We want a soft, air-driven glove for people relearning to use a hand after a stroke. They wear it at home, usually seated at a table, and it closes and opens their fingers for them. We start with the left hand in size L: hands 180 to 198 mm long, 190 to 240 mm round the knuckles, with a wrist about 65 mm across. Plan on 30,000 a year. It has to be cheap, because most people pay for it themselves.

The table unit exists already and isn't yours to change. It gives +105 kPa and -55 kPa at about 6 litres a minute, through one round port of 7.4 mm. The port's latch is 1.2 mm thick, sits 3 mm inside the mouth and closes to a 6 mm opening. The port is 11 mm deep. The glove must work from a unit a metre away. There's no emergency stop, so pulling the plug has to let the hand go soft.

Each finger should curl by at least 180 degrees in all and the thumb by 100, and the glove must open them again. A full stroke should take no more than 5 seconds. With the glove on, people should be able to hold a 0.3 kg glass. The therapist or the wearer must be able to take any single digit out of the exercise by hand, on the glove itself, and leave the others working. Keep it under 250 g with its hose, and no more than 45 mm above the skin on the back of the hand. It should last 200,000 strokes.

The designer's answer:

**What the air can do**

The unit gives me one line, +105 kPa to close and -55 kPa to open, so every digit works from the same hose. The hardest load is the glass. If its weight rests on all five digits, 0.3 kg is 0.06 kg, or 0.59 N, at each tip. On a straight index finger the tip is about 92 mm from the first bay that bends, which asks 0.054 N m. The actuator's own links add about 0.007.

The actuator lies on the back of the digit, because the palm has to stay free for the glass. I put a chamber that lengthens above a strip that doesn't, so the pair curls. A plain silicone tube is the obvious chamber. At 18 mm outside with a 2 mm wall it has about 100 mm² of rubber. Stretched by 27% at a modulus of 1 MPa, that resists with 27 N, while 105 kPa on its 14 mm bore pushes with only 16 N. Folds lengthen by bending instead, and suction can close them up. So it is a bellows.

Its crests are 18 mm and its roots 12 mm. The mean diameter, at the middle of the wall, is 14.6 mm, or 167 mm², which gives 17.6 N at full pressure. The axis is 10.4 mm over the cloth, 9.9 mm over the middle of the strip's web, so each bay closes with 0.17 N m. Suction gives 9.2 N and 0.09 N m. With a 14 mm crest, an 8 mm root and the axis 2 mm lower, I would have about 0.07 N m before the folds take their share, hardly more than the glass needs. A larger bellows runs out of room: the fingers' actuators start only 24 to 25 mm apart, and the strips are 20 mm wide.

I estimate that folds, web and cloth take 65% of the torque at full curl. That leaves 0.06 N m, and 0.054 on the little finger, whose webs crease on the slant. By then each tip has curled to within about 50 mm of its first bay, and the glass asks only 0.03.

**The chain along a digit**

Clips hold the bellows down every 20 mm. Each is 8 mm long, which leaves 12 mm for four folds of 3 mm. Index, middle and ring finger have six clips, little finger and thumb four, so there are two actuator lengths. At 50 degrees a bay lengthens by 0.87 × 9.9 = 8.6 mm, or 2.2 mm a fold. A fold's wall measures about 7.3 mm along its contour, so a 3 mm fold has that length to give.

The bellows is blow moulded in one piece from a soft LDPE copolymer (EVA, 90 Shore A), with walls of about 0.5 mm at the roots and 0.3 at the crests. Separate cells would need an airtight joint at every clip. Inside the clips the corrugation runs on as small ribs, which use up stock that a plain neck would keep.

The strip is TPU with a 1 mm web. Bent by 50 degrees over 11 mm it has a radius of 12.6 mm and a surface strain of 4%. I mould it as short links and weld them in laps hidden under the seats. Two full-length moulds would save 26 welds a glove; links let one middle-link mould serve both lengths and any size we add. That is a trade I would cost again before tooling.

Clips, base blocks and tip caps are ABS mouldings, open toward the thumb side, so a bellows snaps in from the side.

**A finger gets longer over its back**

With a joint's centre about 10.6 mm under the strip, 180 degrees asks 3.14 × 10.6 = 33 mm more length over the back of the finger. The strip can't stretch. I therefore end it at the first clip and join it to the base block by neoprene alone, which gives about 8 mm. The fingertip slides for the rest, through three bands with an open end.

The base block takes the bellows' thrust and tips backward with about 0.2 N m. Its two studs pass through the cloth and are staked into a plate 43 mm long and 15 wide, which spreads the load toward the wrist. I estimate 20 kPa on the hand, and 40 at the plate's end. Four plates lie flush in 3 mm foam, the little finger's lies beside it, and one lining covers all five. A palm strap holds the knuckles down.

**Taking one digit out**

Each digit gets its own stopcock. Five in a row at 15 mm pitch would be 72 mm wide, on a 65 mm wrist. So four stand in front of a manifold box 58 mm wide, and the thumb's valve sits on its own tube. Standing the valves on the box's lid would lift the levers by another 13 mm, to about the limit. In front of the box, with their wings passing 2 mm clear over the lid, they stay under it.

The plug is acetal in a PP body, 0.1 mm tight in a seat with 1 degree of taper a side. That fit seals, and its friction holds the lever. A valve is shut from 35 degrees on; in the row a wing meets the next lever at 61. A shut outer lever reaches about 6 mm beyond the side of the box.

A plain plug would trap a shut digit's air until someone turned the lever. So a slot in the plug's side joins the digit's port to the plug's hollow, which is open at the top of the lever. The slot begins to open at 29 degrees, just before the passage closes at 32. A lever left between the two leaks a little, but none traps air, and the slot stands open at 61 and still at 90. It costs one more slide in the plug's mould.

All air lines are bought silicone tube, 3 × 6 mm, on barbs with a 4.1 mm ridge and a 3.5 mm shank. Air pushes a tube off with only 0.105 × 13.2 = 1.4 N, taken over the ridge. Inside the box a PP distributor feeds four branches forward and the thumb's branch to the rear. The box's slots clamp the tubes on their shanks, so the box hangs on its tubes and needs no mount. Four tapping screws close it.

**Making and mending it**

At 30,000 a year the plastics justify moulds and the cloth steel-rule dies. The cloth is sewn flat first, then the welded strips are bonded on. Each actuator is assembled aside: ring, nipple, crimp, leak test, then clips, block and cap. Its feet are pressed into the strip and its block staked. The box is closed over its tubes, the valve plugs go in, and the last tubes are pushed on. A worn bellows should come out sideways with its nipple, squeezed past the next finger's; the staked blocks stay.

**Check against the brief**

- Curl of 180 and 100 degrees: the layout allows 250 on three fingers, 200 on the little finger and 120 on the thumb. Whether pressure reaches that depends on the blown walls, so it is to be tested.
- Opening: 0.09 N m a bay; to be tested on stiff hands.
- The 0.3 kg glass: the torque suffices for glass and actuator if the weight rests on the fingers. Held upright in plain cloth, at a friction of 0.5, the glass would need 3 N from the thumb. Half curled, that is about 0.16 N m at 56 mm, and the thumb has about 0.12. So the bands' cloth has a printed face of silicone rubber: at a friction of 0.9 the thumb needs only 1.6 N, or 0.09 N m, which leaves 0.03 for its own weight and stiffness. The weight and stiffness of the wearer's fingers come on top. The thumb's 0.12 N m gives 2.1 N, so below a friction of about 0.7 the glass is still missed, unless the wearer grips too. To be tested by wearers, on wet glass. If the friction there is under 0.7, the thumb needs a bellows with more torque, or the bands a face that grips better.
- Stroke in 5 s: chambers and lines hold about 85 cm³ at rest and 125 curled. From suction to full pressure that is some 220 cm³ of free air, or 2.2 s at the pump's free flow. The flow drops with pressure and through 1.8 mm passages. That is closing alone; opening has to draw the air off again, and I must ask whether the 5 s cover both. To be tested both ways; if the passages slow it, they must be wider; if the pump does, the chambers must take less air.
- Single digits shut off by hand: met. Each has its own valve, shut from 35 degrees, and the levers turn to 61 in the row and to 90 on the thumb.
- Plug pulled, hand soft: missed so far. Once the plug is out, every open digit goes soft, and a shut one is soft already. But the plug's latch groove has square walls, so whether a straight pull frees it depends on the unit's latch: to be tested. The wall toward the tip must slope, so that a pull opens the latch and the air's 4.5 N doesn't. How steep depends on the latch's spring, and has to be tried on the unit.
- Port and distance: met for the 7.4 mm bore, the 11 mm depth and the metre, with a 7.1 mm nose 10 mm long and 1.2 m of hose. The latch isn't settled: the middle of its groove lies 3 mm in, which fits only if the unit's 3 mm is also to the latch's middle. I have to ask; if not, the groove must move.
- Under 250 g: met by estimate. My nominal figure is 170 g, but the pieces add up to about 190 with a short stub of hose, and the full hose adds up to 30.
- 45 mm over the skin: met, about 39 at the thumb's lever.
- Knuckles 190 to 240 mm: met. The palm strap closes from 185 to 240. With a tongue 10 mm shorter to hook onto, it would stop at 230. At 190 the tongue's end runs 23 mm round the edge of the hand under the strap, which has 32 mm there before it folds over.
- Wrist of 65 mm: not shown. The wrist and cuff straps hook on, but the range they close to has to be worked out from their patterns.
- Hand length: missed. At 180 degrees a fingertip slides back about 25 mm, and the last two bands are 24 mm long together. A short finger may slip out, and at the layout's 250 degrees a long one does too: 4.36 × 10.6 = 46 mm, less the neoprene's 8, is a slide of 38. Each finger needs two more 12 mm bands just behind them, 48 mm in all. At 50 degrees a bay the front one's lower edge swings back by about 18 mm, but on the little finger the first band stands only 12 behind it. How to cut them so that they fold there, and whether they keep the shortest finger, has to be tried.
- 200,000 strokes: to be tested, on the bellows first.
- Cost: not costed, so "cheap" is open. Moulds, parts and sewing must be priced at 30,000 a year before I order tooling, and the buyer has to say what wearers can pay.

Two more points need watching. The valve's fit must hold to about 0.04 mm, so pin and cavity have to be matched and every valve leak-tested. And the cloth edges of ring and little finger brush as they close.

The model below has neither the sloped groove nor the further bands yet. I won't release it without the groove, and the bands must be in before I order cloth.

design.py (build123d, millimetres) builds the pieces and their assembly, and ends with product, the parts list, where each made piece names the folder of its shop programs. Part 1 of 2:

FILE: design.py
"""Soft pneumatic rehabilitation glove, left hand.

Five bellows lie in clips on blue strips along the digits. Pressure lengthens the bellows, the strips
keep their length, and the digits curl; suction opens them. One hose feeds a box on the wrist, and a
hand valve shuts off each digit. The pump unit is a controller in a case of its own: the glove ends at its plug.
"""

import math

from build123d import *


HAND = Pos(-45, -1, 116.5) * Rot(Y=-18.5) * Rot(X=61.5) * Rot(Z=20.5)
DRAFT = 0.7

# Cloth. Outlines are flat patterns, (u, v) or (u, v, corner radius), with the outer face at z = 0.
# A fold is (u, v, heading, angle, inner radius), and the thickness if it isn't CLOTH: it rolls the cloth on its left down, about a line through (u, v).
# The blue finger panel is one cut from its seam to all five tips, and the black back panel one cut with the thumb's root gore.
# They are drawn in stretches (knuckle panel, gores, tips), so that each bay bends; no seam lies between these
CLOTH = 2
RING_FOLD, LITTLE_FOLD, THUMB_FOLD = (45, 11, 6, 12, 12), (68, 37.6, 12.5, 25, 5), (45, -38, 165, 42, 14)
ARCH = [RING_FOLD, LITTLE_FOLD]  # of the knuckles, down to the side of the hand
ULNAR_FOLDS = [*ARCH, (45, 62.7, 22.5, 68.6, 7), (0, 83.9, 28.7, 70.3, 16)]
RADIAL_FOLDS = [THUMB_FOLD, (0, -68, 155, 70, 9), (0, -98, 148, 63.3, 13)]
SEAM = [(78.5, -64), (78.5, -32), (70, -5), (62, 20), (57, 40), (53, 57)]  # between the black and the blue panel
WRIST_WRAP = [(42, 72, 4), (24, 66, 3), (16, 76), (0, 99), (-22.5, 121, 6), (-53, 89, 6), (-40, 76), (-24, 49), (-14, 14), (-14, -12),
              (-25, -66), (-41, -85), (-49, -94, 6), (-22, -128, 6), (0, -111), (17, -97, 3), (25, -72.5), (44, -81.3)]  # its palm side
THUMB_WEB, WEB_RUN = [(87.5, -59), (83.5, -48, 11), (97, -39)], 10  # and how far it runs out beside the thumb
HEM_D, THREAD_D, STITCH_W, STITCH_PITCH, STITCHES = 1.6, 0.4, 3, 1.5, 20  # the overlocked edges and the zigzag seam
WEB_HEM = [(91.5, -61.5, 145), (87, -52, 90), (92.5, -43, 33)]  # u, v, heading
CUFF_BINDING = [(-14, 10, -90), (-14, -11, -95), (-17, -26, -102), (-19, -36, -102), (-21, -46, -102)]
NOTCH = 0.8  # drawn between the panels and the gores that move beside them, and not cut
GORE_W = 24
GORE_SIDES, THUMB_SIDES = (-GORE_W / 2, GORE_W / 2), (-GORE_W / 2, 18)
FINGER_TIP_L, THUMB_TIP_L = 16, 22  # of the cloth, beyond the last web of the strip
# Pockets under the digits, each three bands: width, depth, inner radius. Their far end is open. A digit that bends by 135 degrees needs
# 25 more length, and 47 in a fist: the root bay's neoprene gives about 8, and the fingertip slides through the last bands for the rest
FINGER_POCKET, THUMB_POCKET = (22, 17, 7), (28, 19, 9)
BAND_L = 12
WRIST_STRAP = [(-23, -42, 5), (5, -40, 8), (5, -59), (13, -85), (-25, -110), (-53, -129, 8), (-67, -112, 8), (-46, -95), (-26, -70)]
WRIST_STRAP_FOLDS = [(0, -69.5, 155, 70, 11.5), (0, -103, 148, 63.3, 15.5)]
PALM = Pos(-18, 0, -50) * Rot(Y=14) * Rot(X=180)  # the outer face of the wrap under the wrist
CUFF_STRAP = [(26, 34, 4), (26, -46), (18, -90, 2), (36, -93, 5), (44, -46), (44, 34, 4)]
CUFF_STRAP_FOLD = (0, -36, 180, 62, 12)
HOOK_T = 1  # hook tape, which grips the loops of the back panel; the cuff strap's spare end stands free
WRIST_HOOK = [(-19, -42.5, 2), (2.5, -41.5, 4), (4, -59, 2), (-19.5, -48.5, 2)]
CUFF_HOOK = [(-8, -12.5, 2), (8, -12.5, 2), (8, 12.5, 2), (-8, 12.5, 2)]
CUFF_HOOKS_AT, CUFF_END_HOOK_AT = [Pos(35, 21), Pos(35, -5)], Pos(29.3, -78) * Rot(Z=-10)
# The palm strap holds the knuckles down. It is sewn in beside the index, and hooks onto a loop-faced tongue that is sewn in beside the
# little finger. As drawn their girth is 205, and 9 cm2 of hook carry 13 N of work and 15 N of tightening. It closes from 185 to 240
PALM_STRAP_AT = Pos(68, 10, -34) * Rot(Z=9) * Rot(X=180)
PALM_STRAP = [(-8, -69, 2), (8, -69, 2), (8, 89, 2), (-8, 89, 2)]
PALM_ROOT_FOLDS, PALM_END_FOLD = [(0, 42, 0, 90, 12), (0, 68.1, 0, 90, 4)], (0, -50.5, 181, 80, 8)
PALM_TONGUE = [(-8, -62, 2), (8, -62, 2), (8, 40, 2), (-8, 40, 2)]
PALM_TONGUE_FOLDS = [(0, -43, 178.4, 143, 6)]
PALM_TONGUE_END_FOLD = (0, 34.4, 0, 30, 9)  # its free end follows the strap's root fold, inside it
PALM_HOOK = [(-7.5, -31, 2), (7.5, -31, 2), (7.5, 29, 2), (-7.5, 29, 2)]
STITCH_INSET = 2  # of the seam round a hook patch
TAB = [(-12, -80, 5), (12, -75, 5), (8, -61, 2), (-8, -61, 2)]  # on the palm strap's end
# The thumb strap is sewn inside the wrap, and its end stands free beside the thumb. Drawn round the ball of the thumb, it hooks onto the back panel.
THUMB_STRAP_W, THUMB_STRAP_L, THUMB_STRAP_X, THUMB_HOOK_L = 13, 87, 10, 15
THUMB_STRAP = [(x, y * THUMB_STRAP_W / 2, 2) for x, y in ((0, -1), (THUMB_STRAP_L, -1), (THUMB_STRAP_L, 1), (0, 1))]
THUMB_STRAP_FOLD = (48, 0, -90, 6, 60)
THUMB_HOOK = [(x * THUMB_HOOK_L / 2, y * (THUMB_STRAP_W - 1) / 2, 2) for x, y in ((-1, -1), (1, -1), (1, 1), (-1, 1))]

# Digits: folds between the middle finger and it, first clip (u, v, heading), clips, clips on the back of the hand, curl in all.
DIGITS = {
    "index": ([], (63.5, -25, -5), 6, 2, 250),
    "middle": ([], (71.5, 0, 0), 6, 2, 250),
    "ring": ([RING_FOLD], (62, 24, 9), 6, 2, 250),
    "little": (ARCH, (68, 49.3, 14), 4, 1, 200),
    "thumb": ([THUMB_FOLD], (42, -64.5, -22), 4, 2, 120),
}
# A bay bends about its strip's width. Ring and little finger lie rolled down the side of the hand, and the wearer's joints guide them to close
# side by side with the others: their soft webs crease on the slant. Slew of the crease in the web's plane, and its lean out of it
CREASES = {"ring": (5, 2), "little": (25, 12)}
FINGERS, LONG, SHORT = list(DIGITS)[:4], list(DIGITS)[:3], list(DIGITS)[3:]
PITCH, ROOT_BAY = 20, 13.5  # from clip to clip, and clear between base block and first clip
PLAY = 0.2

# Strip: a chain of moulded links, so that one mould serves every length. Each link is a web and a raised seat; its tongue lies in a recess
# under the seat before, and is high-frequency welded there, out of sight
STRIP_W, STRIP_Y, WEB_T = 20, 1, 1  # its middle lies toward the clips' spines
SEAT_L, SEAT_H, SEAT_R, SEAT_DRAFT = 9, 4, 1, 3
TONGUE_W, TONGUE_X = 15, -3.2  # it begins there, from the middle of the seat
POCKET_L, POCKET_W, POCKET_Y, SEAT_SKIN = 4.6, 3, 7.7, 1.2  # it cores out the wide end of a seat
FOOT_L, FOOT_W, FOOT_BARB, FOOT_LIP, FOOT_TIP = 5, 7, 1.2, 1.6, WEB_T + 0.1
FOOT_ARCH, ARCH_Z = 3.4, 3.3  # between the two legs of a foot
CAP_SEAT_L, CAP_SEAT_X, CAP_FOOT_L = 12, 7.3, 8  # from the root of the last fold

# Bellows: one blow moulding to a digit, from its inlet neck to its pinched tail.
# It is drawn in stretches from clip to clip, so that each bay bends
CREST_D, FOLDS = 18, 4
FOLD_W, CREST_R, ROOT_R = 3, 0.7, 0.4
ROOT_D = CREST_D - 2 * FOLD_W  # between two folds: each V of the mould is as wide as it is deep
# Inside each clip the corrugation runs on as three small ribs. They take up the stock that a plain neck would keep, so one even parison serves
RIB_D, NECK_D, NECK_RIBS, RIB_R = 10.2, 8, 3, 0.8
# The folds' walls hold to 0.1. The necks, which don't flex, come out up to twice as thick on their inside, and are drawn with the roots' wall
ROOT_WALL, CREST_WALL, RIB_WALL, TAIL_WALL = 0.5, 0.3, 0.4, 0.4
INLET_D = 9  # the blow pin sizes this plain neck to ROOT_WALL, and presses its surplus into the flash
AXIS_Z = 10.4
# The last folds fan out to the leaning tip cap.
FAN_X, FAN_ANGLE, LONG_STEP, SHORT_STEP = 5.5, 16, 3.1, 5
TAIL_D, TAIL_RISE, BEAD_D, BEAD_L = 6, 1, 7.6, 2.4

# Clips, base blocks and tip caps: their seats open to the thumb side
CLIP_L, CLIP_W, TOP_Z, EDGE_R = 8, 14, 19.5, 0.8
CLIP_THROAT, CAP_THROAT, NIPPLE_HOOK = 8.6, 5, 0.55
CLIP_CORE, CLIP_CORE_Z = (9, 1.4), 17.5  # the slot that cores out the thick arm
BLOCK_L, BLOCK_W, BLOCK_WALL, BLOCK_R, BLOCK_INNER_R, BLOCK_BEVEL = 17, 16, 2, 1.2, 1, 1.2
BLOCK_X = -(CLIP_L / 2 + ROOT_BAY + BLOCK_L / 2)
CAP_L, CAP_W, CAP_TOP_W, CAP_TOP_Z, CAP_WALL, CAP_FLOOR, CAP_NOSE_R = 11, 16, 13, 18, 1.3, 1.2, 2.5
NIPPLE_NECK, COLLAR_T = 6, 1.2  # inside the block
# The nipple's spigot is tight in the bellows' inlet neck, and its barb snaps into a bead that is moulded there.
# Behind the barb a ring is crimped on, and squeezes the wall onto the spigot. As bought, its bore clears the neck while the barb passes
SPIGOT_X, SPIGOT_L, SPIGOT_BARB_L, SPIGOT_D, SPIGOT_BARB_D, SPIGOT_TIP_D, SPIGOT_BORE = -4.5, 9, 3, 8.25, 8.9, 7.2, 5.4
RIDGE_X, BEAD_ROOM = SPIGOT_X + SPIGOT_L - SPIGOT_BARB_L, 0.5  # the room behind the barb takes up the scatter of the blown length
RING_BORE, RING_L, RING_T, RING_SQUEEZE = 10, 4, 0.4, 0.15
CRIMP_D = SPIGOT_D + 2 * (ROOT_WALL - RING_SQUEEZE)

# Block and strip are joined by the neoprene alone, which stretches under the root bay's thrust and so lets the strip follow the bending digit.
# The block's studs pass through the cloth and are staked in a long plate, which reaches back to the wrist and takes the block's backward tilt
# at 20 kPa, and 40 at its end. The plates lie flush in a foam bed under one lining, and neither is sewn at its front edge
STUD_D, STUD_PITCH, STUD_HEAD_D, STUD_HEAD_H = 3, 10, 7, 1.2
PLATE_REAR, PLATE_FRONT, PLATE_W, PLATE_REAR_R, PLATE_FRONT_R, PLATE_FLOOR = -33, 10, 15, 7, 3, 2.1
PLATE_EDGE_R, GATE_ROOM = 0.8, 1  # the bed's window leaves room for the gate on the plate's front edge
SQUEEZE, BED_T, LINING_T, WINDOW_LEAN = 0.3, 3, 1, 0.35
PLATE_Z, PLATE_T = SQUEEZE - CLOTH, BED_T + SQUEEZE
LINING_RIM = [(-10, -12), (-19, -48, 4), (26, -68, 4), (36, -44), (52, -34, 4), (60, -10, 4), (60, 10, 4), (53, 20)]
BED, LINING = [*LINING_RIM, (52, 28.5), (-7, 16.5, 3)], [*LINING_RIM, (49, 52, 3), (6, 38.5, 3), (-7, 12)]  # the little finger's plate lies in the crook of the panel's folds

# Barbs for soft tube 3 x 6: the tip enters its bore, and it is stretched by 37% over the ridge and by 17% on the shank
TUBE_D, TUBE_BORE, CUFF_L = 6, 3, 5.9
BARB_L, BARB_D, BARB_SHANK_D, BARB_TIP_D, BARB_BORE, STUB_D = 5.5, 4.1, 3.5, 2.8, 2.1, 6

# Hand valves: z = 0 on the passage
VALVE_D, VALVE_TOP, VALVE_BOTTOM, VALVE_STUB = 11, 6.5, -4.5, 5.6
HUB_D, LEVER_L, WING_W, WING_Z, LEVER_TOP, HOLLOW_D, MOUTH_R = 10, 28, 3.6, 9.5, 14, 5, 1
WING_CORE = (7.4, 1.2, 3)  # a slot under each wing
VALVE_PAD = (3, 0.5, 4)  # on each side of the body
# A stopcock of two pieces: the plug, in silicone grease, is tight in its tapered seat. That seals it, and keeps the lever where it is set
PLUG_D, PLUG_TIGHT, VALVE_DRAFT, SEAL_H, VALVE_RELIEF = 7, 0.1, 1, 6, 0.2
PORT_D, PLUG_CORE_D, PLUG_FLOOR = 1.9, 4.2, 2
# While the valve is shut, a slot in the plug's side joins the digit's port to the plug's upper hollow, and so vents the digit.
# It begins to open at 29 degrees, just before the passage closes at 32: no position of the lever traps air
VENT_W, VENT_START, VENT_END, VENT_Y, VENT_TOP = 1.5, -1, 2.45, 1.9, 4
FLARE_D, FLARE_T, FLARE_Z = 8.4, 0.8, VALVE_BOTTOM - 0.1  # the plug's hollow tail is flared hot under the body
LUG_H, LUG_ANGLE, VALVE_TURN = 1.6, 40, 90
VALVE_PITCH, VALVE_X = 15, 6
# A valve is shut from 35 on. In the row a wing meets the next lever at this angle.
FINGER_VALVE_TURN = 61
THUMB_VALVE_AT = Pos(-59.5, -6.5, 15) * Rot(Z=25) * Rot(Y=17) * Rot(X=-5)

# Manifold box: x = 0 on its front face, z = 0 on the passages. It lies on the wrist behind the cuff, and is carried by its tubes.
BOX = HAND * Pos(-12.5, 6, 10) * Rot(X=-9)
BOX_L, BOX_W, BOX_H, BOX_WALL, BOX_REAR_R, BOX_FRONT_R, BOX_EDGE_R = 32, 58, 15, 1.6, 9, 2, 1
PANEL_X, PANEL_Z, PANEL_L, PANEL_H, PANEL_DEEP, PANEL_RIM_W, PANEL_RIM_H = -13, 0.4, 20, 8, 0.4, 0.8, 0.4
LABEL_T, LABEL_INSET = 0.3, 1.7
SCREW_INSET, REAR_SCREW_Y = 5.6, 10  # two screws stand close behind each wall that clamps tubes
SCREW_D, SCREW_L, SCREW_HEAD_D, SCREW_HEAD_H, SCREW_Z = 2.2, 9.5, 4.2, 1.8, -5.4
BOSS_D, PILOT_D, PILOT_L, WELL_D, WELL_FLOOR = 4.8, 1.7, 9.6, 4.6, 1.4
BOSS_DRAW = 0.1  # the cover's bosses end so much short, and the screws draw the rim tight before they seat
MAIN_X, MAIN_D, MAIN_BORE, MAIN_L, BRANCH_STUB, REAR_STUB, REAR_Y = -20, 7, 3.6, 49.6, 4.5, 9.8, 16  # the distributor
BUNG_L, BUNG_SEAT, BUNG_HEAD_T = 0.9, 1, 1

# Points on the thumb's loop and on the supply hose, in the hand's frame. The hose, 1200 long, is drawn short
LOOP_WAY = [(-67, -15, 10), (-78, -32, 5), (-69, -51, -1), (-49, -58, -5)]
HOSE_WAY = [(-70, 25, -7), (-93, 29, -34)]
# Hose plug for the pump unit's 7.4 round port
GRIP_D, GRIP_L, NOSE_D, NOSE_L = 10, 10, 7.1, 10
ORING_BORE, ORING_CORD, GROOVE_W, GROOVE_X = 5, 1.5, 2, 17
LATCH_D, LATCH_W, LATCH_X = 5.7, 1.6, 13  # the groove for the port's latch
HOSE_PLUG = Pos(-146, 50, GRIP_L + NOSE_L) * Rot(Y=90)

PRESSURE = 0.105  # N/mm2; suction is 0.055
THRUST = PRESSURE * math.pi / 4 * ((CREST_D + ROOT_D - CREST_WALL - ROOT_WALL) / 2) ** 2  # N
CLOSING_TORQUE = THRUST * (AXIS_Z - WEB_T / 2) / 1000  # N m in every bay
FOLDS_SHARE = 0.65  # of that torque stretches the folds and bends web and cloth, at full curl
# The bellows are blown from LDPE's soft copolymer with vinyl acetate, which runs in the same mould at the same shrinkage.
BELLOWS_GRADE = "LDPE copolymer with 18% vinyl acetate (EVA), 90 Shore A, secant modulus 35 MPa, blow-moulding grade"


# ---------------------------------------------------------------- places

def ply(fold):
    return fold[5] if fold[5:] else CLOTH


def fold_arc(fold):
    return math.radians(fold[3]) * (fold[4] + ply(fold) / 2)


def fold_line(fold, share):
    """The line across the flat cloth at that share of the fold; its Y points on through the fold."""
    return Pos(fold[0], fold[1]) * Rot(Z=fold[2]) * Pos(Y=fold_arc(fold) * (share - 0.5))


def crease(fold, share=1):
    """Where the cloth lies once that share of the fold is rolled."""
    reach = fold[4] + ply(fold)
    return fold_line(fold, 0) * Pos(Z=-reach) * Rot(X=-fold[3] * share) * Pos(Z=reach) * fold_line(fold, share).inverse()


def facet(folds):
    """Where the flat cloth beyond these folds lies."""
    return math.prod((crease(fold) for fold in folds), start=Location())


def under(folds, depth, thickness):
    """The same chain of folds in a layer that lies so far under the panel's outer face, and takes a shorter way round each."""
    chain, saved = [], Vector()
    for fold in folds:
        radius = fold[4] + CLOTH - depth - thickness
        share = (radius + thickness / 2) / (fold[4] + CLOTH / 2)
        middle = fold_line(fold, share / 2).position - saved
        chain.append((middle.X, middle.Y, *fold[2:4], radius, thickness))
        saved += fold_line(fold, 1).position - fold_line(fold, share).position
    return chain


def on_thumb_side(u, v):
    """Where a point of the flat panels lies, between the middle finger and the thumb."""
    share = (fold_line(THUMB_FOLD, 0).inverse() * Pos(u, v)).position.Y / fold_arc(THUMB_FOLD)
    return HAND * crease(THUMB_FOLD, min(max(share, 0), 1)) * Pos(u, v)


def on_flat(digit):
    u, v, heading = DIGITS[digit][1]
    return Pos(u, v) * Rot(Z=heading)


def flat_point(digit, x, y):
    return tuple((on_flat(digit) * Pos(x, y)).position)[:2]


def clips(digit):
    return DIGITS[digit][2]


def fixed_clips(digit):
    return DIGITS[digit][3]


def fan_step(digit):
    return LONG_STEP if digit in LONG else SHORT_STEP


def cap_x(step):
    """From the last clip to the root of the last fold, where the tip cap has its origin."""
    return FAN_X + (FOLDS - 1) * step


def cap_seat_x(step):
    """From the last clip to the end of the last web."""
    return cap_x(step) + CAP_SEAT_X - CAP_SEAT_L / 2


def fanned(x, angle):
    """The middle of a fold that leans forward about the bottom of its root, at x; z = 0 is the bellows' axis."""
    return Pos(x, 0, -ROOT_D / 2) * Rot(Y=angle) * Pos(Z=ROOT_D / 2)


def station(digit, k):
    """The cloth's face under clip k of a digit; 0 is its base block, and after the last clip comes the tip cap."""
    x = BLOCK_X if k == 0 else (k - 1) * PITCH if k <= clips(digit) else (k - 2) * PITCH + cap_x(fan_step(digit))
    return HAND * facet(DIGITS[digit][0]) * on_flat(digit) * Pos(X=x)


def crease_axis(digit):
    """The axis of a digit's bays, in its own frame."""
    slew, lean = CREASES.get(digit, (0, 0))
    return Plane(Rot(X=lean) * Rot(Z=-slew)).y_dir


def valve_y(digit):
    return (FINGERS.index(digit) - 1.5) * VALVE_PITCH


def valve(digit):
    return station(digit, 1) * THUMB_VALVE_AT if digit == "thumb" else BOX * Pos(VALVE_X, valve_y(digit))


AXIS = Pos(Z=AXIS_Z)
TAIL = Pos(FOLD_W / 2, 0, TAIL_RISE)  # where the tail leaves the last fold
STUDS = [-STUD_PITCH / 2, STUD_PITCH / 2]
# The shoulders of the barbs, with X along the barb
BACKWARD, UPRIGHT = Rot(Z=180), Rot(Y=-90)
VALVE_OUT, VALVE_IN = Pos(X=VALVE_STUB), BACKWARD * Pos(X=VALVE_STUB)
NIPPLE_IN = BACKWARD * Pos(X=BLOCK_L / 2 + COLLAR_T)
BRANCHES = [Pos(MAIN_X + BRANCH_STUB, valve_y(d)) for d in FINGERS]
SUPPLY_IN, THUMB_OUT = (Pos(MAIN_X - REAR_STUB, y) * BACKWARD for y in (REAR_Y, -REAR_Y))
MAINS = [Pos(MAIN_X, 0) * Rot(Z=side * 90) for side in (-1, 1)]
SCREW_ROWS = [(-SCREW_INSET, VALVE_PITCH), (SCREW_INSET - BOX_L, REAR_SCREW_Y)]
SCREWS = [(x, side * y) for x, y in SCREW_ROWS for side in (-1, 1)]


# ---------------------------------------------------------------- cloth

def outline(corners, holes=()):
    """A face from corners (x, y) or (x, y, radius), with round holes (x, y, diameter)."""
    with BuildSketch() as sketch:
        Polygon(*[c[:2] for c in corners], align=None)
        for x, y, radius in (c for c in corners if len(c) > 2):
            fillet(sketch.vertices().sort_by_distance((x, y))[0], radius)
        for x, y, diameter in holes:
            with Locations((x, y)):
                Circle(diameter / 2, mode=Mode.SUBTRACT)
    return sketch.face()


def beyond(fold, share):
    return Plane(fold_line(fold, share) * Rot(X=-90))


def fold_sections(flat, fold):
    """Sections of the cloth through one fold."""
    sections = []
    for share in (k / 6 for k in range(7)):
        line = fold_line(fold, share)
        cut = (flat & Edge.make_line((-300, 0), (300, 0)).moved(line)).moved(line.inverse()).bounding_box()
        section = Face(Wire.make_polygon([(cut.min.X, 0, 0), (cut.max.X, 0, 0), (cut.max.X, 0, -ply(fold)), (cut.min.X, 0, -ply(fold))]))
        sections.append(section.moved(crease(fold, share) * line))
    return sections


def make_cloth(corners, chains=(), holes=(), thickness=CLOTH):
    """A die-cut piece of cloth as it lies on the hand; each chain of folds leads outward from the part that stays flat."""
    middle = flat = outline(corners, holes)
    with BuildPart() as cloth:
        for chain in chains:
            middle = Compound(middle.split(beyond(chain[0], 0), Keep.BOTTOM).faces())
        extrude(middle.faces(), thickness, dir=(0, 0, -1))
        for chain in chains:
            rest = flat
            for k, fold in enumerate(chain):
                loft([section.moved(facet(chain[:k])) for section in fold_sections(rest, fold)])
                rest = rest.split(beyond(fold, 1), Keep.TOP)
                panel = rest.split(beyond(chain[k + 1], 0), Keep.BOTTOM) if chain[k + 1:] else rest
                place = facet(chain[:k + 1])
                extrude(panel.moved(place), thickness, dir=-Plane(place).z_dir)
    return cloth.part


def back_panel_pattern():
    x, y = PITCH, GORE_W / 2 + NOTCH
    notch = [flat_point("thumb", x, -GORE_W / 2), flat_point("thumb", x, y)]
    studs = [(*flat_point(d, BLOCK_X + x, 0), STUD_D) for d in DIGITS for x in STUDS]
    return [*notch, *SEAM, *WRIST_WRAP], [ULNAR_FOLDS, RADIAL_FOLDS], studs


def knuckle_panel_pattern():
    y = GORE_W / 2
    front = [("index", PITCH, -y), ("index", PITCH, y + NOTCH), ("middle", PITCH, -y), ("middle", PITCH, y), ("ring", PITCH, -15),
             ("ring", PITCH, y - 1), ("little", 0, -y - 2), ("little", 0, y)]
    thumb = [(2 * PITCH, y + NOTCH), (2 * PITCH, THUMB_SIDES[1] + NOTCH), (2 * PITCH + WEB_RUN, THUMB_SIDES[1] + NOTCH)]
    return [*(flat_point("thumb", *p) for p in thumb), *THUMB_WEB, *(flat_point(*p) for p in front), *SEAM[::-1]], [ARCH, [THUMB_FOLD]]


def gore_pattern(y0, y1):
    return ([(0, y0), (PITCH, y0), (PITCH, y1), (0, y1)],)


def tip_size(digit):
    """Sides, length and end radius of the cloth under the last bay."""
    sides, tip = (THUMB_SIDES, THUMB_TIP_L) if digit == "thumb" else (GORE_SIDES, FINGER_TIP_L)
    return sides, cap_seat_x(fan_step(digit)) + tip, (sides[1] - sides[0]) / 2 - 2


def tip_pattern(digit):
    (y0, y1), length, radius = tip_size(digit)
    return ([(0, y0), (length, y0, radius), (length, y1, radius), (0, y1)],)


def band_pattern(size):
    """A trough with two folds."""
    width, depth, radius = size
    floor, arc = width / 2 - radius - CLOTH, math.pi / 2 * (radius + CLOTH / 2)
    v, chains = floor + arc + depth - radius - CLOTH, [[(0, side * (floor + arc / 2), 90 - side * 90, 90, radius)] for side in (1, -1)]
    return [(-BAND_L / 2, -v), (BAND_L / 2, -v), (BAND_L / 2, v), (-BAND_L / 2, v)], chains


def inner_pattern(corners, folds, depth, thickness):
    """A layer inside the back panel; folds: those on the little finger's side."""
    return corners, [under(chain, depth, thickness) for chain in (folds, [THUMB_FOLD])], (), thickness


PATTERNS = {
    "Back panel": back_panel_pattern(),
    "Knuckle panel": knuckle_panel_pattern(),
    "Finger gore": gore_pattern(*GORE_SIDES),
    "Thumb gore": gore_pattern(*THUMB_SIDES),
    "Finger tip": tip_pattern("middle"),
    "Little tip": tip_pattern("little"),
    "Thumb tip": tip_pattern("thumb"),
    "Finger band": band_pattern(FINGER_POCKET),
    "Thumb band": band_pattern(THUMB_POCKET),
    "Wrist strap": (WRIST_STRAP, [WRIST_STRAP_FOLDS]),
    "Cuff strap": (CUFF_STRAP, [[CUFF_STRAP_FOLD]]),
    "Palm strap": (PALM_STRAP, [PALM_ROOT_FOLDS, [PALM_END_FOLD]]),
    "Palm tongue": (PALM_TONGUE, [PALM_TONGUE_FOLDS, [PALM_TONGUE_END_FOLD]]),
    "Pull tab": (TAB,),
    "Thumb strap": (THUMB_STRAP, [[THUMB_STRAP_FOLD]]),
    "Lining": inner_pattern(LINING, ARCH, CLOTH + BED_T, LINING_T),
}
BED_PATTERN, BEDDED = inner_pattern(BED, [RING_FOLD], CLOTH, BED_T), [*LONG, "thumb"]
PLATE, WINDOW = ([(PLATE_REAR, -PLATE_W / 2, PLATE_REAR_R), (front, -PLATE_W / 2, PLATE_FRONT_R), (front, PLATE_W / 2, PLATE_FRONT_R), (PLATE_REAR, PLATE_W / 2, PLATE_REAR_R)]
                 for front in (PLATE_FRONT, PLATE_FRONT + GATE_ROOM))


def bed_window(digit):
    """Where the window for a digit's plate lies in the bed."""
    return Pos(Z=CLOTH) * HAND.inverse() * station(digit, 0) * Pos(Z=-CLOTH)


def window_section(digit, z):
    """The rear corner of the index's window lies in the thumb's fold, and leans with it."""
    (x, y, radius), *others = WINDOW
    return outline([(x, y - (digit == "index") * WINDOW_LEAN * (z + 0.7 * BED_T), radius), *others]).moved(bed_window(digit) * Pos(Z=z))


def make_plate_bed():
    """Foam as thick as the plates stand, with their windows"""
    foam, windows = make_cloth(*BED_PATTERN), [[window_section(d, z) for z in (BED_T / 4, -1.5 * BED_T)] for d in BEDDED]
    with BuildPart() as bed:
        add(foam)
        for sections in windows:
            loft(sections, ruled=True, mode=Mode.SUBTRACT)
    return bed.part


def make_patch(corners):
    """A flat piece of hook tape."""
    with BuildPart() as patch:
        extrude(outline(corners), HOOK_T, dir=(0, 0, 1))
    return patch.part


# ---------------------------------------------------------------- strip

def make_seat_core(foot_length, lapped):
    """What is hollow in a seat: a stepped hole, under whose two lips the foot's barbs snap, a pocket, and the recess for the next link's tongue"""
    standing = (Align.CENTER, Align.CENTER, Align.MIN)
    with BuildPart() as core:
        for width, height in ((FOOT_W + PLAY / 2, SEAT_H), (FOOT_W + 2 * (FOOT_BARB + PLAY), SEAT_H - FOOT_LIP)):
            Box(foot_length + PLAY, width, height, align=standing)
        with BuildSketch():
            with Locations((0, POCKET_Y)):
                RectangleRounded(POCKET_L + foot_length - FOOT_L, POCKET_W, 0.6)
        extrude(amount=SEAT_H - SEAT_SKIN, taper=SEAT_DRAFT)
        if lapped:
            with Locations((TONGUE_X - PLAY / 2, STRIP_Y)):
                Box(SEAT_L / 2 - TONGUE_X + PLAY / 2, TONGUE_W + PLAY, WEB_T, align=(Align.MIN, Align.CENTER, Align.MIN))
    return core.part


def make_strip_link(x, length, foot_length, lapped):
    """A seat of that length at x. Web and tongue reach back under the seat before, at the origin; a strip's first seat has neither."""
    core, edge = make_seat_core(foot_length, lapped), SEAT_L / 2 + PLAY / 2
    with BuildPart() as link:
        for height, taper in ((-WEB_T, 0), (SEAT_H - WEB_T, SEAT_DRAFT)):
            with BuildSketch(Plane.XY.offset(WEB_T)):
                with Locations((x, STRIP_Y)):
                    RectangleRounded(length, STRIP_W, SEAT_R + 0.3)
            extrude(amount=height, taper=taper)
        fillet(link.faces().sort_by(Axis.Z)[-1].edges(), SEAT_R)
        if x:
            with BuildSketch():
                for start, end, width in ((TONGUE_X, edge, TONGUE_W), (edge, x - length / 2 + 2 * SEAT_R, STRIP_W - 2 * PLAY)):
                    with Locations((start, STRIP_Y)):
                        Rectangle(end - start, width, align=(Align.MIN, Align.CENTER))
            extrude(amount=WEB_T)
        add(core.moved(Pos(X=x)), mode=Mode.SUBTRACT)
    return link.part


STRIP_LINKS = {
    "Strip root": (0, SEAT_L, FOOT_L, True),
    "Strip link": (PITCH, SEAT_L, FOOT_L, True),
    "Long strip end": (cap_x(LONG_STEP) + CAP_SEAT_X, CAP_SEAT_L, CAP_FOOT_L, False),
    "Short strip end": (cap_x(SHORT_STEP) + CAP_SEAT_X, CAP_SEAT_L, CAP_FOOT_L, False),
}


# ---------------------------------------------------------------- bellows
# With hollow, each shape is the air inside it. A crest is (diameter, radius, wall, width); a root is given by its diameter.

FOLD, RIB = (CREST_D, CREST_R, CREST_WALL, FOLD_W), (RIB_D, RIB_R, RIB_WALL, CLIP_L / NECK_RIBS)


def flank_section(crest, root_d, hollow, pitch=0):
    """Half a fold or rib above the axis: a straight flank between a round crest and a round root."""
    crest_d, crest_r, crest_wall, width = crest
    rise = (crest_d - root_d) / 2 - crest_r - ROOT_R
    lean = math.degrees(math.atan2(width / 2, rise) - math.asin((crest_r + ROOT_R) / math.hypot(width / 2, rise)))
    with BuildSketch() as section:
        with BuildLine():
            low = CenterArc((width / 2, root_d / 2 + ROOT_R), ROOT_R + hollow * ROOT_WALL, 270, lean - 90)
            high = CenterArc((0, crest_d / 2 - crest_r), crest_r - hollow * crest_wall, lean, 90 - lean)
            Line(low @ 1, high @ 0)
            land = [(pitch / 2, (low @ 0).Y)] if pitch > width else []
            Polyline(high @ 1, (0, 0), (max(pitch, width) / 2, 0), *land, low @ 0)
        make_face()
    return section.face()


def fold_section(crest, rear, front, hollow, pitch=0):
    """One fold or rib above the axis, between two roots."""
    flanks = [flank_section(crest, rear, hollow, pitch).mirror(Plane.YZ), flank_section(crest, front, hollow, pitch)]
    with BuildSketch() as section:
        add(flanks)
    return section.face()


def neck_section(hollow):
    """The ribs from the middle of a clip to its front."""
    return [flank_section(RIB, NECK_D, hollow), fold_section(RIB, NECK_D, NECK_D, hollow).moved(Pos(X=CLIP_L / NECK_RIBS))]


def bay_section(length, first, hollow):
    """Folds over that length, and the ribs on to the middle of the next clip, at x = 0. The outer flanks run down to the necks."""
    pitch, roots = length / FOLDS, [first, *[ROOT_D] * (FOLDS - 1), NECK_D]
    folds = [fold_section(FOLD, *roots[k:k + 2], hollow, pitch).moved(Pos(X=(k + 0.5) * pitch - length - CLIP_L / 2)) for k in range(FOLDS)]
    return [*folds, *(face.mirror(Plane.YZ) for face in neck_section(hollow))]


def make_root_bay(hollow=False):
    """From the inlet neck, on the nipple's spigot, to the first clip."""
    faces, rise = bay_section(ROOT_BAY, INLET_D, hollow), (SPIGOT_BARB_D - INLET_D) / 2 + ROOT_WALL
    neck, back = INLET_D / 2 - hollow * ROOT_WALL, RIDGE_X - BEAD_ROOM - (not hollow) * ROOT_WALL
    inlet = [(SPIGOT_X, neck), (back - rise, neck), (back, neck + rise), (RIDGE_X + rise, neck + rise), (RIDGE_X + SPIGOT_BARB_L, neck), (BLOCK_L / 2, neck)]
    with BuildPart() as bay:
        with BuildSketch():
            with Locations((BLOCK_X, 0)):
                Polygon((SPIGOT_X, 0), (BLOCK_L / 2, 0), *inlet[::-1], align=None)
            add(faces)
        revolve(axis=Axis.X)
    return bay.part


def make_middle_bay(hollow=False):
    faces = [*neck_section(hollow), *(face.moved(Pos(X=PITCH)) for face in bay_section(PITCH - CLIP_L, NECK_D, hollow))]
    with BuildPart() as bay:
        with BuildSketch():
            add(faces)
        revolve(axis=Axis.X)
    return bay.part


def make_last_bay(step, hollow=False):
    """From the last clip through the fan to the tail, whose bead lies behind the tip cap's wall. Each fold of the fan steps up to the next."""
    angles = [FAN_ANGLE * k / (FOLDS - 1) for k in range(FOLDS)]
    places = [fanned(FAN_X + k * step, angle) for k, angle in enumerate(angles)]
    wall, skin, front, bead = hollow * ROOT_WALL, hollow * TAIL_WALL, FOLD_W / 2 - hollow * CREST_WALL, CAP_WALL + PLAY
    folds = [fold_section(FOLD, ROOT_D if k else NECK_D, ROOT_D, hollow) & Pos(X=front - FOLD_W) * Rectangle(2 * FOLD_W, 2 * CREST_D).face() for k in range(FOLDS)]
    rim = ROOT_D / 2 + ROOT_R - math.sqrt((ROOT_R + wall) ** 2 - (FOLD_W / 2 - front) ** 2)  # where a fold's root ends in front
    leaving, knee, arriving = (Plane.YZ.offset(x) * Circle(radius).face() for x, radius in ((front, rim), (-FOLD_W / 2, ROOT_D / 2 - skin), (-FOLD_W / 2, ROOT_D / 2 - wall)))
    neck = neck_section(hollow)
    tail = make_turned([(-2 * TAIL_WALL, TAIL_D / 2 - skin), (bead + 0.7 * skin, TAIL_D / 2 - skin), (bead + 0.3 + 0.7 * skin, BEAD_D / 2 - skin),
                        (bead + BEAD_L / 2, BEAD_D / 2 - skin), (bead + BEAD_L - skin, TAIL_D / 2 - skin)])
    with BuildPart() as bay:
        with BuildSketch():
            add([*neck, folds[0].moved(places[0])])
        revolve(axis=Axis.X)
        for fold, place in zip(folds[1:], places[1:]):
            revolve(fold.moved(place), Axis.X.located(place))
        for place, following, angle in zip(places, places[1:], angles[1:]):
            between = [knee.moved(following * Pos(X=-skin * math.sin(math.radians(angle))))] if hollow else []
            loft([leaving.moved(place), *between, arriving.moved(following)], ruled=True)
        add(tail.moved(places[-1] * TAIL))
    return bay.part


def make_bellows(bay, *size):
    """One stretch of a bellows."""
    outside, air = bay(*size), bay(*size, hollow=True)
    with BuildPart() as bellows:
        add(outside)
        add(air, mode=Mode.SUBTRACT)
    return bellows.part


# ---------------------------------------------------------------- clips, base blocks, tip caps

def make_foot(length):
    """The barbed foot of a clip or tip cap, with a lead-in of 45 degrees"""
    lip, barb = SEAT_H - FOOT_LIP, FOOT_W / 2 + FOOT_BARB
    half = [(FOOT_W / 2, SEAT_H + 0.5), (FOOT_W / 2, lip), (barb, lip), (barb, lip - PLAY), (barb - (lip - PLAY - FOOT_TIP), FOOT_TIP)]
    with BuildPart() as foot:
        with BuildSketch(Plane.YZ):
            Polygon(*half[::-1], *((-y, z) for y, z in half), align=None)
        extrude(amount=length / 2, both=True)
    return foot.part


def foot_arch():
    """The gap that lets a foot's two legs spring"""
    return outline([(-FOOT_ARCH / 2, 0), (FOOT_ARCH / 2, 0), (FOOT_ARCH / 2, ARCH_Z, 0.8), (-FOOT_ARCH / 2, ARCH_Z, 0.8)])


def mouth():
    """The clip's open side, in YZ. The neck lies captive behind this throat and between two folds, until it is pinched."""
    throat, edge, knee = CLIP_THROAT / 2, -CLIP_W / 2 - 0.2, -RIB_D / 2 + 1.2
    return [(0, AXIS_Z + throat), (knee, AXIS_Z + throat), (edge, AXIS_Z + throat + 0.8), (edge, AXIS_Z - throat - 0.8), (knee, AXIS_Z - throat), (0, AXIS_Z - throat)]


def make_clip():
    foot, arch = make_foot(FOOT_L), foot_arch()
    with BuildPart() as clip:
        with BuildSketch(Plane.YZ):
            with Locations((0, (SEAT_H + TOP_Z) / 2)):
                RectangleRounded(CLIP_W, TOP_Z - SEAT_H, EDGE_R)
            with Locations((0, AXIS_Z)):
                Circle(RIB_D / 2, mode=Mode.SUBTRACT)
            Polygon(*mouth(), align=None, mode=Mode.SUBTRACT)
        extrude(amount=CLIP_L / 2, both=True, taper=DRAFT)
        add(foot)
        with BuildSketch(Plane.YZ):
            with Locations((0, CLIP_CORE_Z)):
                SlotOverall(*CLIP_CORE)
            add(arch)
        extrude(amount=CLIP_L / 2, both=True, taper=-DRAFT, mode=Mode.SUBTRACT)
    return clip.part


def make_neck_seat(x0, x1, diameter, width, throat):
    """What is cut from an end wall for a neck on the X axis that comes in from the side."""
    with BuildPart() as cut:
        with BuildSketch(Plane.YZ.offset(x0)):
            Circle(diameter / 2)
            Polygon((0, throat / 2), (-width / 2 - 0.5, throat / 2 + 0.1), (-width / 2 - 0.5, -throat / 2 - 0.1), (0, -throat / 2), align=None)
        extrude(amount=x1 - x0)
    return cut.part


def block_seats(x0, x1):
    """An open seat in front for the bellows, and one behind whose hook locks the nipple's square neck"""
    half, edge = (NIPPLE_NECK + PLAY) / 2, -BLOCK_W / 2
    with BuildPart() as rear:
        with BuildSketch(Plane.YZ.offset(-x1)):
            with Locations((0, AXIS_Z)):
                Polygon((half, -half), (half, half), (-half, half), (-half, half - NIPPLE_HOOK), (-half - 0.6, half - NIPPLE_HOOK), (edge, half + 0.3), (edge, -half - 0.3), (-half, -half), align=None)
        extrude(amount=x1 - x0)
    return [AXIS * make_neck_seat(x0, x1, INLET_D + PLAY, BLOCK_W, INLET_D), rear.part]


def make_stud(staked):
    """Along X from the block's underside; before it is staked, the stuff of its head stands out of the plate"""
    length, radius, rim, crown = PLATE_FLOOR - PLATE_Z, STUD_D / 2, STUD_HEAD_D / 2, STUD_HEAD_D / 2 - STUD_HEAD_H
    spare = STUD_HEAD_H * (rim ** 2 + rim * crown + crown ** 2) / (3 * radius ** 2)
    end = [(length, radius), (length, rim), (length + STUD_HEAD_H, crown)] if staked else [(length + spare - 0.3, radius), (length + spare, radius - 0.3)]
    return make_turned([(-0.5, radius), *end])


def make_base_block(staked=True):
    seats, stud, x = block_seats(0, BLOCK_L), make_stud(staked), BLOCK_L / 2
    side = Plane.XZ * outline([(-x, 0, BLOCK_R), (x, 0, BLOCK_R), (x, TOP_Z - BLOCK_BEVEL), (x - BLOCK_BEVEL, TOP_Z), (-x, TOP_Z, BLOCK_R)])
    with BuildPart() as block:
        extrude(side, BLOCK_W / 2, both=True, taper=DRAFT)
        with BuildSketch(Plane.XZ):
            with Locations((0, TOP_Z / 2)):
                RectangleRounded(BLOCK_L - 2 * BLOCK_WALL, TOP_Z - 2 * BLOCK_WALL, BLOCK_INNER_R)
        extrude(amount=BLOCK_W / 2, both=True, taper=-DRAFT, mode=Mode.SUBTRACT)
        add(seats, mode=Mode.SUBTRACT)
        add([stud.moved(Pos(X=x) * Rot(Y=90)) for x in STUDS])
    return block.part


def make_stud_plate():
    """The studs' heads lie sunk in it, and its round edge is to the lining"""
    with BuildPart() as plate:
        extrude(outline(PLATE), PLATE_T, dir=(0, 0, -1))
        fillet(plate.faces().sort_by(Axis.Z)[0].edges(), PLATE_EDGE_R)
        with Locations([Pos(x, 0, -PLATE_T) * Rot(X=180) for x in STUDS]):
            CounterBoreHole((STUD_D + PLAY) / 2, STUD_HEAD_D / 2 + PLAY, PLATE_T - PLATE_FLOOR)
    return plate.part


def cap_side(wall, floor):
    """The cap from the side, or its window; its rear wall leans with the last fold."""
    lean, low, high = math.radians(FAN_ANGLE), SEAT_H + floor, CAP_TOP_Z - wall
    rear = [(z - AXIS_Z + ROOT_D / 2) * math.tan(lean) + (FOLD_W / 2 + wall) / math.cos(lean) for z in (low, high)]
    front, radius = CAP_SEAT_X + CAP_L / 2 - wall, 0.3 if wall else EDGE_R / 2
    return Plane.XZ * outline([(rear[0], low, radius), (front, low, radius), (front, high, max(CAP_NOSE_R - wall, radius)), (rear[1], high, radius)])


def cap_seat(start):
    """The tail snaps in from the side, through a throat in the rear wall"""
    return AXIS * fanned(0, FAN_ANGLE) * TAIL * make_neck_seat(start, CAP_WALL + PLAY, TAIL_D + PLAY, CAP_W, CAP_THROAT)


def make_tip_cap():
    foot, seat, side, window = make_foot(CAP_FOOT_L), cap_seat(-1), cap_side(0, 0), cap_side(CAP_WALL, CAP_FLOOR)
    arch = Pos(X=CAP_SEAT_X) * (Plane.XZ * foot_arch())
    with BuildPart() as cap:
        extrude(side, CAP_W / 2, both=True, taper=DRAFT)
        extrude(window, CAP_W / 2, both=True, taper=-DRAFT, mode=Mode.SUBTRACT)
        with BuildSketch(Plane.YZ):  # it narrows toward its top
            Polygon((-CAP_W / 2, SEAT_H), (CAP_W / 2, SEAT_H), (CAP_TOP_W / 2, CAP_TOP_Z), (-CAP_TOP_W / 2, CAP_TOP_Z), align=None)
        extrude(amount=2 * CAP_L, mode=Mode.INTERSECT)
        add(seat, mode=Mode.SUBTRACT)
        add(foot.moved(Pos(X=CAP_SEAT_X)))
        extrude(arch, CAP_W / 2, both=True, taper=-DRAFT, mode=Mode.SUBTRACT)
    return cap.part


# ---------------------------------------------------------------- fittings

BARB = [(0, BARB_SHANK_D / 2), (BARB_L / 2, BARB_SHANK_D / 2), (BARB_L / 2, BARB_D / 2), (BARB_L, BARB_TIP_D / 2)]
VALVE_PORT = [(1, PORT_D / 2), (VALVE_STUB + BARB_L, BARB_BORE / 2)]


def make_turned(profile):
    """A solid of revolution about X from (x, radius), closed on the axis at both ends."""
    with BuildPart() as turned:
        with BuildSketch():
            Polygon((profile[0][0], 0), *profile, (profile[-1][0], 0), align=None)
        revolve(axis=Axis.X)
    return turned.part


def make_barb(stub):
    """A barb with its shoulder at x = 0, on a stub of that length."""
    return make_turned([(-stub, STUB_D / 2), (0, STUB_D / 2), *BARB])

def nipple_bore():
    """From the barb to the end of the spigot."""
    wall = -BLOCK_L / 2
    return [(wall - COLLAR_T - BARB_L, BARB_BORE / 2 - 0.1), (wall - COLLAR_T + 0.8, BARB_BORE / 2), (wall + 0.8, 1.7), (wall + BLOCK_WALL + 0.8, 1.75),
            (SPIGOT_X - 0.6, SPIGOT_BORE / 2), (SPIGOT_X + SPIGOT_L, SPIGOT_BORE / 2 + 0.1)]


def make_inlet_nipple():
    """Its spigot is pushed into the bare bellows up to the collar; its square neck then sits between the two collars in the block's rear wall."""
    wall, body = -BLOCK_L / 2, INLET_D / 2
    outside = make_turned([*((wall - COLLAR_T - x, r) for x, r in BARB[::-1]), (wall - COLLAR_T, body), (wall, body), (wall, NIPPLE_NECK / 2 - 0.2),
                           (wall + BLOCK_WALL + PLAY, NIPPLE_NECK / 2 - 0.2), (wall + BLOCK_WALL + PLAY, body), (SPIGOT_X, body), (SPIGOT_X, SPIGOT_D / 2),
                           (RIDGE_X, SPIGOT_D / 2), (RIDGE_X, SPIGOT_BARB_D / 2), (SPIGOT_X + SPIGOT_L, SPIGOT_TIP_D / 2)])
    bore = make_turned(nipple_bore())
    with BuildPart() as nipple:
        add(outside)
        with Locations((wall, 0, 0)):
            Box(BLOCK_WALL + PLAY, NIPPLE_NECK, NIPPLE_NECK, align=(Align.MIN, Align.CENTER, Align.CENTER))
        add(bore, mode=Mode.SUBTRACT)
    return nipple.part


def make_crimp_ring():
    """A hose ferrule, as crimped"""
    with BuildPart() as ring:
        with BuildSketch(Plane.YZ):
            Circle(CRIMP_D / 2 + RING_T)
            Circle(CRIMP_D / 2, mode=Mode.SUBTRACT)
        extrude(amount=RING_L / 2, both=True)
    return ring.part


def seat_radius(z):
    return PLUG_D / 2 + z * math.tan(math.radians(VALVE_DRAFT))


def make_valve_bore():
    """The tapered seat, relieved above the band that seals."""
    seal = SEAL_H / 2
    return UPRIGHT * make_turned([(VALVE_BOTTOM, seat_radius(VALVE_BOTTOM)), (seal, seat_radius(seal)), (seal + 0.6, seat_radius(seal) + VALVE_RELIEF), (VALVE_TOP, seat_radius(VALVE_TOP) + VALVE_RELIEF)])


def rim_sectors(angle, inner, outer, depth):
    """Two opposite stretches of the valve's rim, from the hub's underside down; they begin at the open plug's lugs."""
    with BuildPart() as sectors:
        for start in (90, 270):
            with BuildSketch(Plane.XZ.rotated((0, 0, start - LUG_ANGLE / 2))):
                with Locations((inner, VALVE_TOP - depth)):
                    Rectangle(outer - inner, depth, align=Align.MIN)
            revolve(axis=Axis.Z, revolution_arc=angle)
    return sectors.part


def make_valve_body():
    barb, bore, port = make_barb(VALVE_STUB), make_valve_bore(), make_turned(VALVE_PORT)
    notches = rim_sectors(LUG_ANGLE + VALVE_TURN, 1, VALVE_D, LUG_H)
    with BuildPart() as body:
        for height in (VALVE_TOP, VALVE_BOTTOM):
            with BuildSketch():
                Circle(VALVE_D / 2)
            extrude(amount=height, taper=VALVE_DRAFT)
        Box(VALVE_PAD[0], VALVE_D + 2 * VALVE_PAD[1], VALVE_PAD[2])
        add([barb.moved(VALVE_IN), barb.moved(VALVE_OUT)])
        add([bore, port, port.moved(BACKWARD)], mode=Mode.SUBTRACT)
        add(notches, mode=Mode.SUBTRACT)  # the plug's lugs run in them from open to shut
    return body.part


def plug_tail(flared):
    """(z, radius) of the plug below its seal; before it is flared, the stuff of its rim stands out of the body."""
    tail, end = seat_radius(VALVE_BOTTOM) - VALVE_RELIEF / 2, FLARE_Z - FLARE_T
    spare = FLARE_T * (FLARE_D ** 2 / 4 - tail ** 2) / (tail ** 2 - PLUG_CORE_D ** 2 / 4)
    rim = [(end, FLARE_D / 2), (FLARE_Z, FLARE_D / 2), (FLARE_Z, tail)] if flared else [(end - spare, tail - 0.3), (end - spare + 0.3, tail - 0.03)]
    return [*rim, (-SEAL_H / 2 - 0.6, tail + 0.02)]


def plug_hollows(flared=False):
    """(z, radius) of the hollows above and below the passage."""
    core = PLUG_CORE_D / 2
    return [(PLUG_FLOOR, core), (VALVE_TOP, core + 0.1), (VALVE_TOP + 1, HOLLOW_D / 2 - 0.1), (LEVER_TOP, HOLLOW_D / 2)], [(plug_tail(flared)[0][0], core + 0.03), (-PLUG_FLOOR, core - 0.05)]


def make_valve_plug(flared=True):
    stem = make_turned([*plug_tail(flared), *((z, seat_radius(z) + PLUG_TIGHT / 2) for z in (-SEAL_H / 2, VALVE_TOP))])
    hollows, lugs = [make_turned(h) for h in plug_hollows(flared)], rim_sectors(LUG_ANGLE, PLUG_D / 2 - 0.3, HUB_D / 2 - 0.15, LUG_H - PLAY)
    with BuildPart() as plug:
        with BuildSketch(Plane.XY.offset(WING_Z)) as lever:
            Circle(HUB_D / 2)
            SlotOverall(LEVER_L, WING_W)
            fillet(lever.vertices().filter_by(lambda v: 2 < abs(v.X) < HUB_D / 2 and abs(v.Y) > 1), 2)
        extrude(amount=LEVER_TOP - WING_Z, taper=VALVE_DRAFT)
        fillet(plug.faces().sort_by(Axis.Z)[-1].edges(), 0.6)
        with BuildSketch(Plane.XY.offset(WING_Z)):
            with GridLocations(HUB_D + WING_CORE[0] + 2 * PLAY, 0, 2, 1):
                SlotOverall(*WING_CORE[:2])
        extrude(amount=WING_CORE[2], taper=VALVE_DRAFT, mode=Mode.SUBTRACT)
        with BuildSketch(Plane.XY.offset(WING_Z)):
            Circle(HUB_D / 2 - 0.05)
        extrude(amount=VALVE_TOP - WING_Z, taper=VALVE_DRAFT)
        add([stem.moved(UPRIGHT), lugs])
        add([h.moved(UPRIGHT) for h in hollows], mode=Mode.SUBTRACT)
        fillet(plug.faces().sort_by(Axis.Z)[-1].inner_wires()[0].edges(), MOUTH_R)
        Cylinder(PORT_D / 2, VALVE_D, rotation=(0, 90, 0), mode=Mode.SUBTRACT)
        with BuildSketch(Plane.XZ.offset(VENT_Y)):  # the vent: along the port's height, and up into the hollow
            with Locations(((VENT_START + VENT_END) / 2, 0)):
                Rectangle(VENT_END - VENT_START, VENT_W)
            Rectangle(VENT_W, VENT_TOP, align=(Align.CENTER, Align.MIN))
        extrude(amount=PLUG_D / 2, mode=Mode.SUBTRACT)
    return plug.part


def distributor_ports():
    """Each barb's shoulder, and how far it stands from the main's axis."""
    return [(port, abs(port.position.X - MAIN_X)) for port in (*BRANCHES, SUPPLY_IN, THUMB_OUT)]


def branch_bore(stub):
    return [(-stub, BARB_BORE / 2 - 0.14), (BARB_L, BARB_BORE / 2)]


def main_bore():
    """Half of it, with the seat of its bung."""
    end, seat = MAIN_L / 2, MAIN_BORE / 2 + 0.5
    return [(0, MAIN_BORE / 2 - 0.3), (end, MAIN_BORE / 2), (end, seat), (end + BUNG_SEAT, seat)]


def make_distributor():
    """A cross tube with four branches forward, and the supply and the thumb's branch to the rear"""
    barbs = [make_barb(stub).moved(port) for port, stub in distributor_ports()]
    bores = [make_turned(branch_bore(stub)).moved(port) for port, stub in distributor_ports()] + [make_turned(main_bore()).moved(half) for half in MAINS]
    with BuildPart() as distributor:
        with Locations((MAIN_X, 0)):
            Cylinder(MAIN_D / 2, MAIN_L + 2 * BUNG_SEAT, rotation=(90, 0, 0))
        add(barbs)
        add(bores, mode=Mode.SUBTRACT)
    return distributor.part


def make_bung():
    """Welded into each end of the distributor, where its cores were drawn"""
    return make_turned([(-BUNG_L, MAIN_BORE / 2 + 0.45), (0, MAIN_BORE / 2 + 0.5), (0, MAIN_D / 2 - 0.3), (BUNG_HEAD_T, MAIN_D / 2 - 0.35)])


def hose_plug_bore():
    return [(-BARB_L, BARB_BORE / 2 - 0.1), (1, BARB_BORE / 2), (2.5, BARB_BORE / 2 + 0.2), (GRIP_L + NOSE_L, BARB_BORE / 2 + 0.35)]


def make_hose_plug():
    groove, nose, tip = ORING_BORE / 2, NOSE_D / 2, GRIP_L + NOSE_L
    outside = make_turned([*((-x, r) for x, r in BARB[::-1]), (0, GRIP_D / 2 - 1), (GRIP_L - 2, GRIP_D / 2 - 1), (GRIP_L - 1.5, GRIP_D / 2), (GRIP_L, GRIP_D / 2), (GRIP_L, nose),
                           (LATCH_X - LATCH_W / 2, nose), (LATCH_X - LATCH_W / 2, LATCH_D / 2), (LATCH_X + LATCH_W / 2, LATCH_D / 2), (LATCH_X + LATCH_W / 2, nose),
                           (GROOVE_X - GROOVE_W / 2, nose), (GROOVE_X - GROOVE_W / 2, groove), (GROOVE_X + GROOVE_W / 2, groove), (GROOVE_X + GROOVE_W / 2, nose),
                           (tip - 1, nose), (tip, nose - 0.6)])
    bore = make_turned(hose_plug_bore())
    with BuildPart() as plug:
        add(outside)
        add(bore, mode=Mode.SUBTRACT)
    return plug.part


def make_o_ring():
    with BuildPart() as ring:
        Torus((ORING_BORE + ORING_CORD) / 2, ORING_CORD / 2)
    return ring.part


def make_cuff():
    """The end of a tube, swollen over the barb that it squeezes."""
    shank, ridge = (math.sqrt(TUBE_D ** 2 - TUBE_BORE ** 2 + inside ** 2) / 2 for inside in (BARB_SHANK_D, BARB_D))
    bore, step = TUBE_BORE / 2 - 0.03, (BARB_D - BARB_SHANK_D) / 2
    with BuildPart() as cuff:
        with BuildSketch():
            with BuildLine():
                Polyline((CUFF_L, TUBE_D / 2 + 0.03), (CUFF_L, bore), (0.75 * BARB_L, bore), (BARB_L / 2, bore + step), (BARB_L / 2, bore), (0, bore), (0, shank))
                Spline((0, shank), (0.6 * BARB_L, ridge), (CUFF_L, TUBE_D / 2 + 0.03))
            make_face()
        revolve(axis=Axis.X)
    return cuff.part


def make_tube(start, end, way=()):
    """Soft tube from one barb to another: through points of the hand's frame, or else in two arcs. No bend is under 11 in radius."""
    far, cuff = start.inverse() * end, make_cuff()
    first, last, leaves, arrives = Vector(CUFF_L, 0, 0), (far * Pos(X=CUFF_L)).position, Vector(1, 0, 0), -Plane(far).x_dir
    with BuildPart() as tube:
        with BuildLine() as path:
            if way:
                Spline(first, *((start.inverse() * HAND * Pos(p)).position for p in way), last, tangents=[leaves, arrives], tangent_scalars=(1.25, 1.25))
            elif math.hypot(last.Y, last.Z) < 0.01:
                Line(first, last)
            else:
                span, ahead = (last - first).length, (last - first).dot(leaves + arrives)
                reach = span ** 2 / (ahead + math.sqrt(ahead ** 2 + (span * (leaves - arrives).length) ** 2))
                joint = (first + last + (leaves - arrives) * reach) / 2
                TangentArc(joint, last, tangent=TangentArc(first, joint, tangent=leaves) % 1)
        with BuildSketch(Plane.YZ.offset(CUFF_L)):
            Circle(TUBE_D / 2)
            Circle(TUBE_BORE / 2, mode=Mode.SUBTRACT)
        sweep(path=path.line)
        add([cuff, cuff.moved(far)])
    return tube.part


# ---------------------------------------------------------------- manifold box

FLOOR_Z = BOX_WALL - BOX_H / 2
RIB_T, TONGUE_H, RIBS = 1, 3.8, [(MAIN_X, y) for y in (-11.5, 0, 11.5)]  # between the branches of the distributor
RIB_L, BRACE_T, BRACE_L = 10.4, 1.2, 50  # the cover's outer ribs run into its rear bosses, and a brace crosses the floor at each row of screws
# x, y, width. Each slot squeezes a tube onto the shank of its barb, behind the ridge: the box holds the four valves, the thumb's loop and the hose.
SLOT_W, SLOT_FLARE = 5.7, 0.45  # the flare a side leans its edges by 4 degrees
SLOTS = [(0, valve_y(d), SLOT_W) for d in FINGERS] + [(-BOX_L, y, SLOT_W) for y in (-REAR_Y, REAR_Y)]


def box_corners(inset):
    rear, front, y = inset - BOX_L, -inset, BOX_W / 2 - inset
    front_r = max(BOX_FRONT_R - inset, 0.6)
    return [(rear, -y, BOX_REAR_R - inset), (front, -y, front_r), (front, y, front_r), (rear, y, BOX_REAR_R - inset)]


def make_box_room():
    """The hollow of the cover, with the slots in which the tubes lie."""
    with BuildPart() as room:
        extrude(outline(box_corners(BOX_WALL)).moved(Pos(Z=FLOOR_Z)), BOX_H - 2 * BOX_WALL - LABEL_T, taper=1)
        for x, y, width in SLOTS:
            with BuildSketch(Plane.YZ.offset(x)):
                with Locations((y, 0)):
                    Circle(width / 2)
                    Polygon((-width / 2 - SLOT_FLARE, FLOOR_Z), (width / 2 + SLOT_FLARE, FLOOR_Z), (width / 2, 0), (-width / 2, 0), align=None)
            extrude(amount=BOX_WALL + 0.5, both=True)
    return room.part
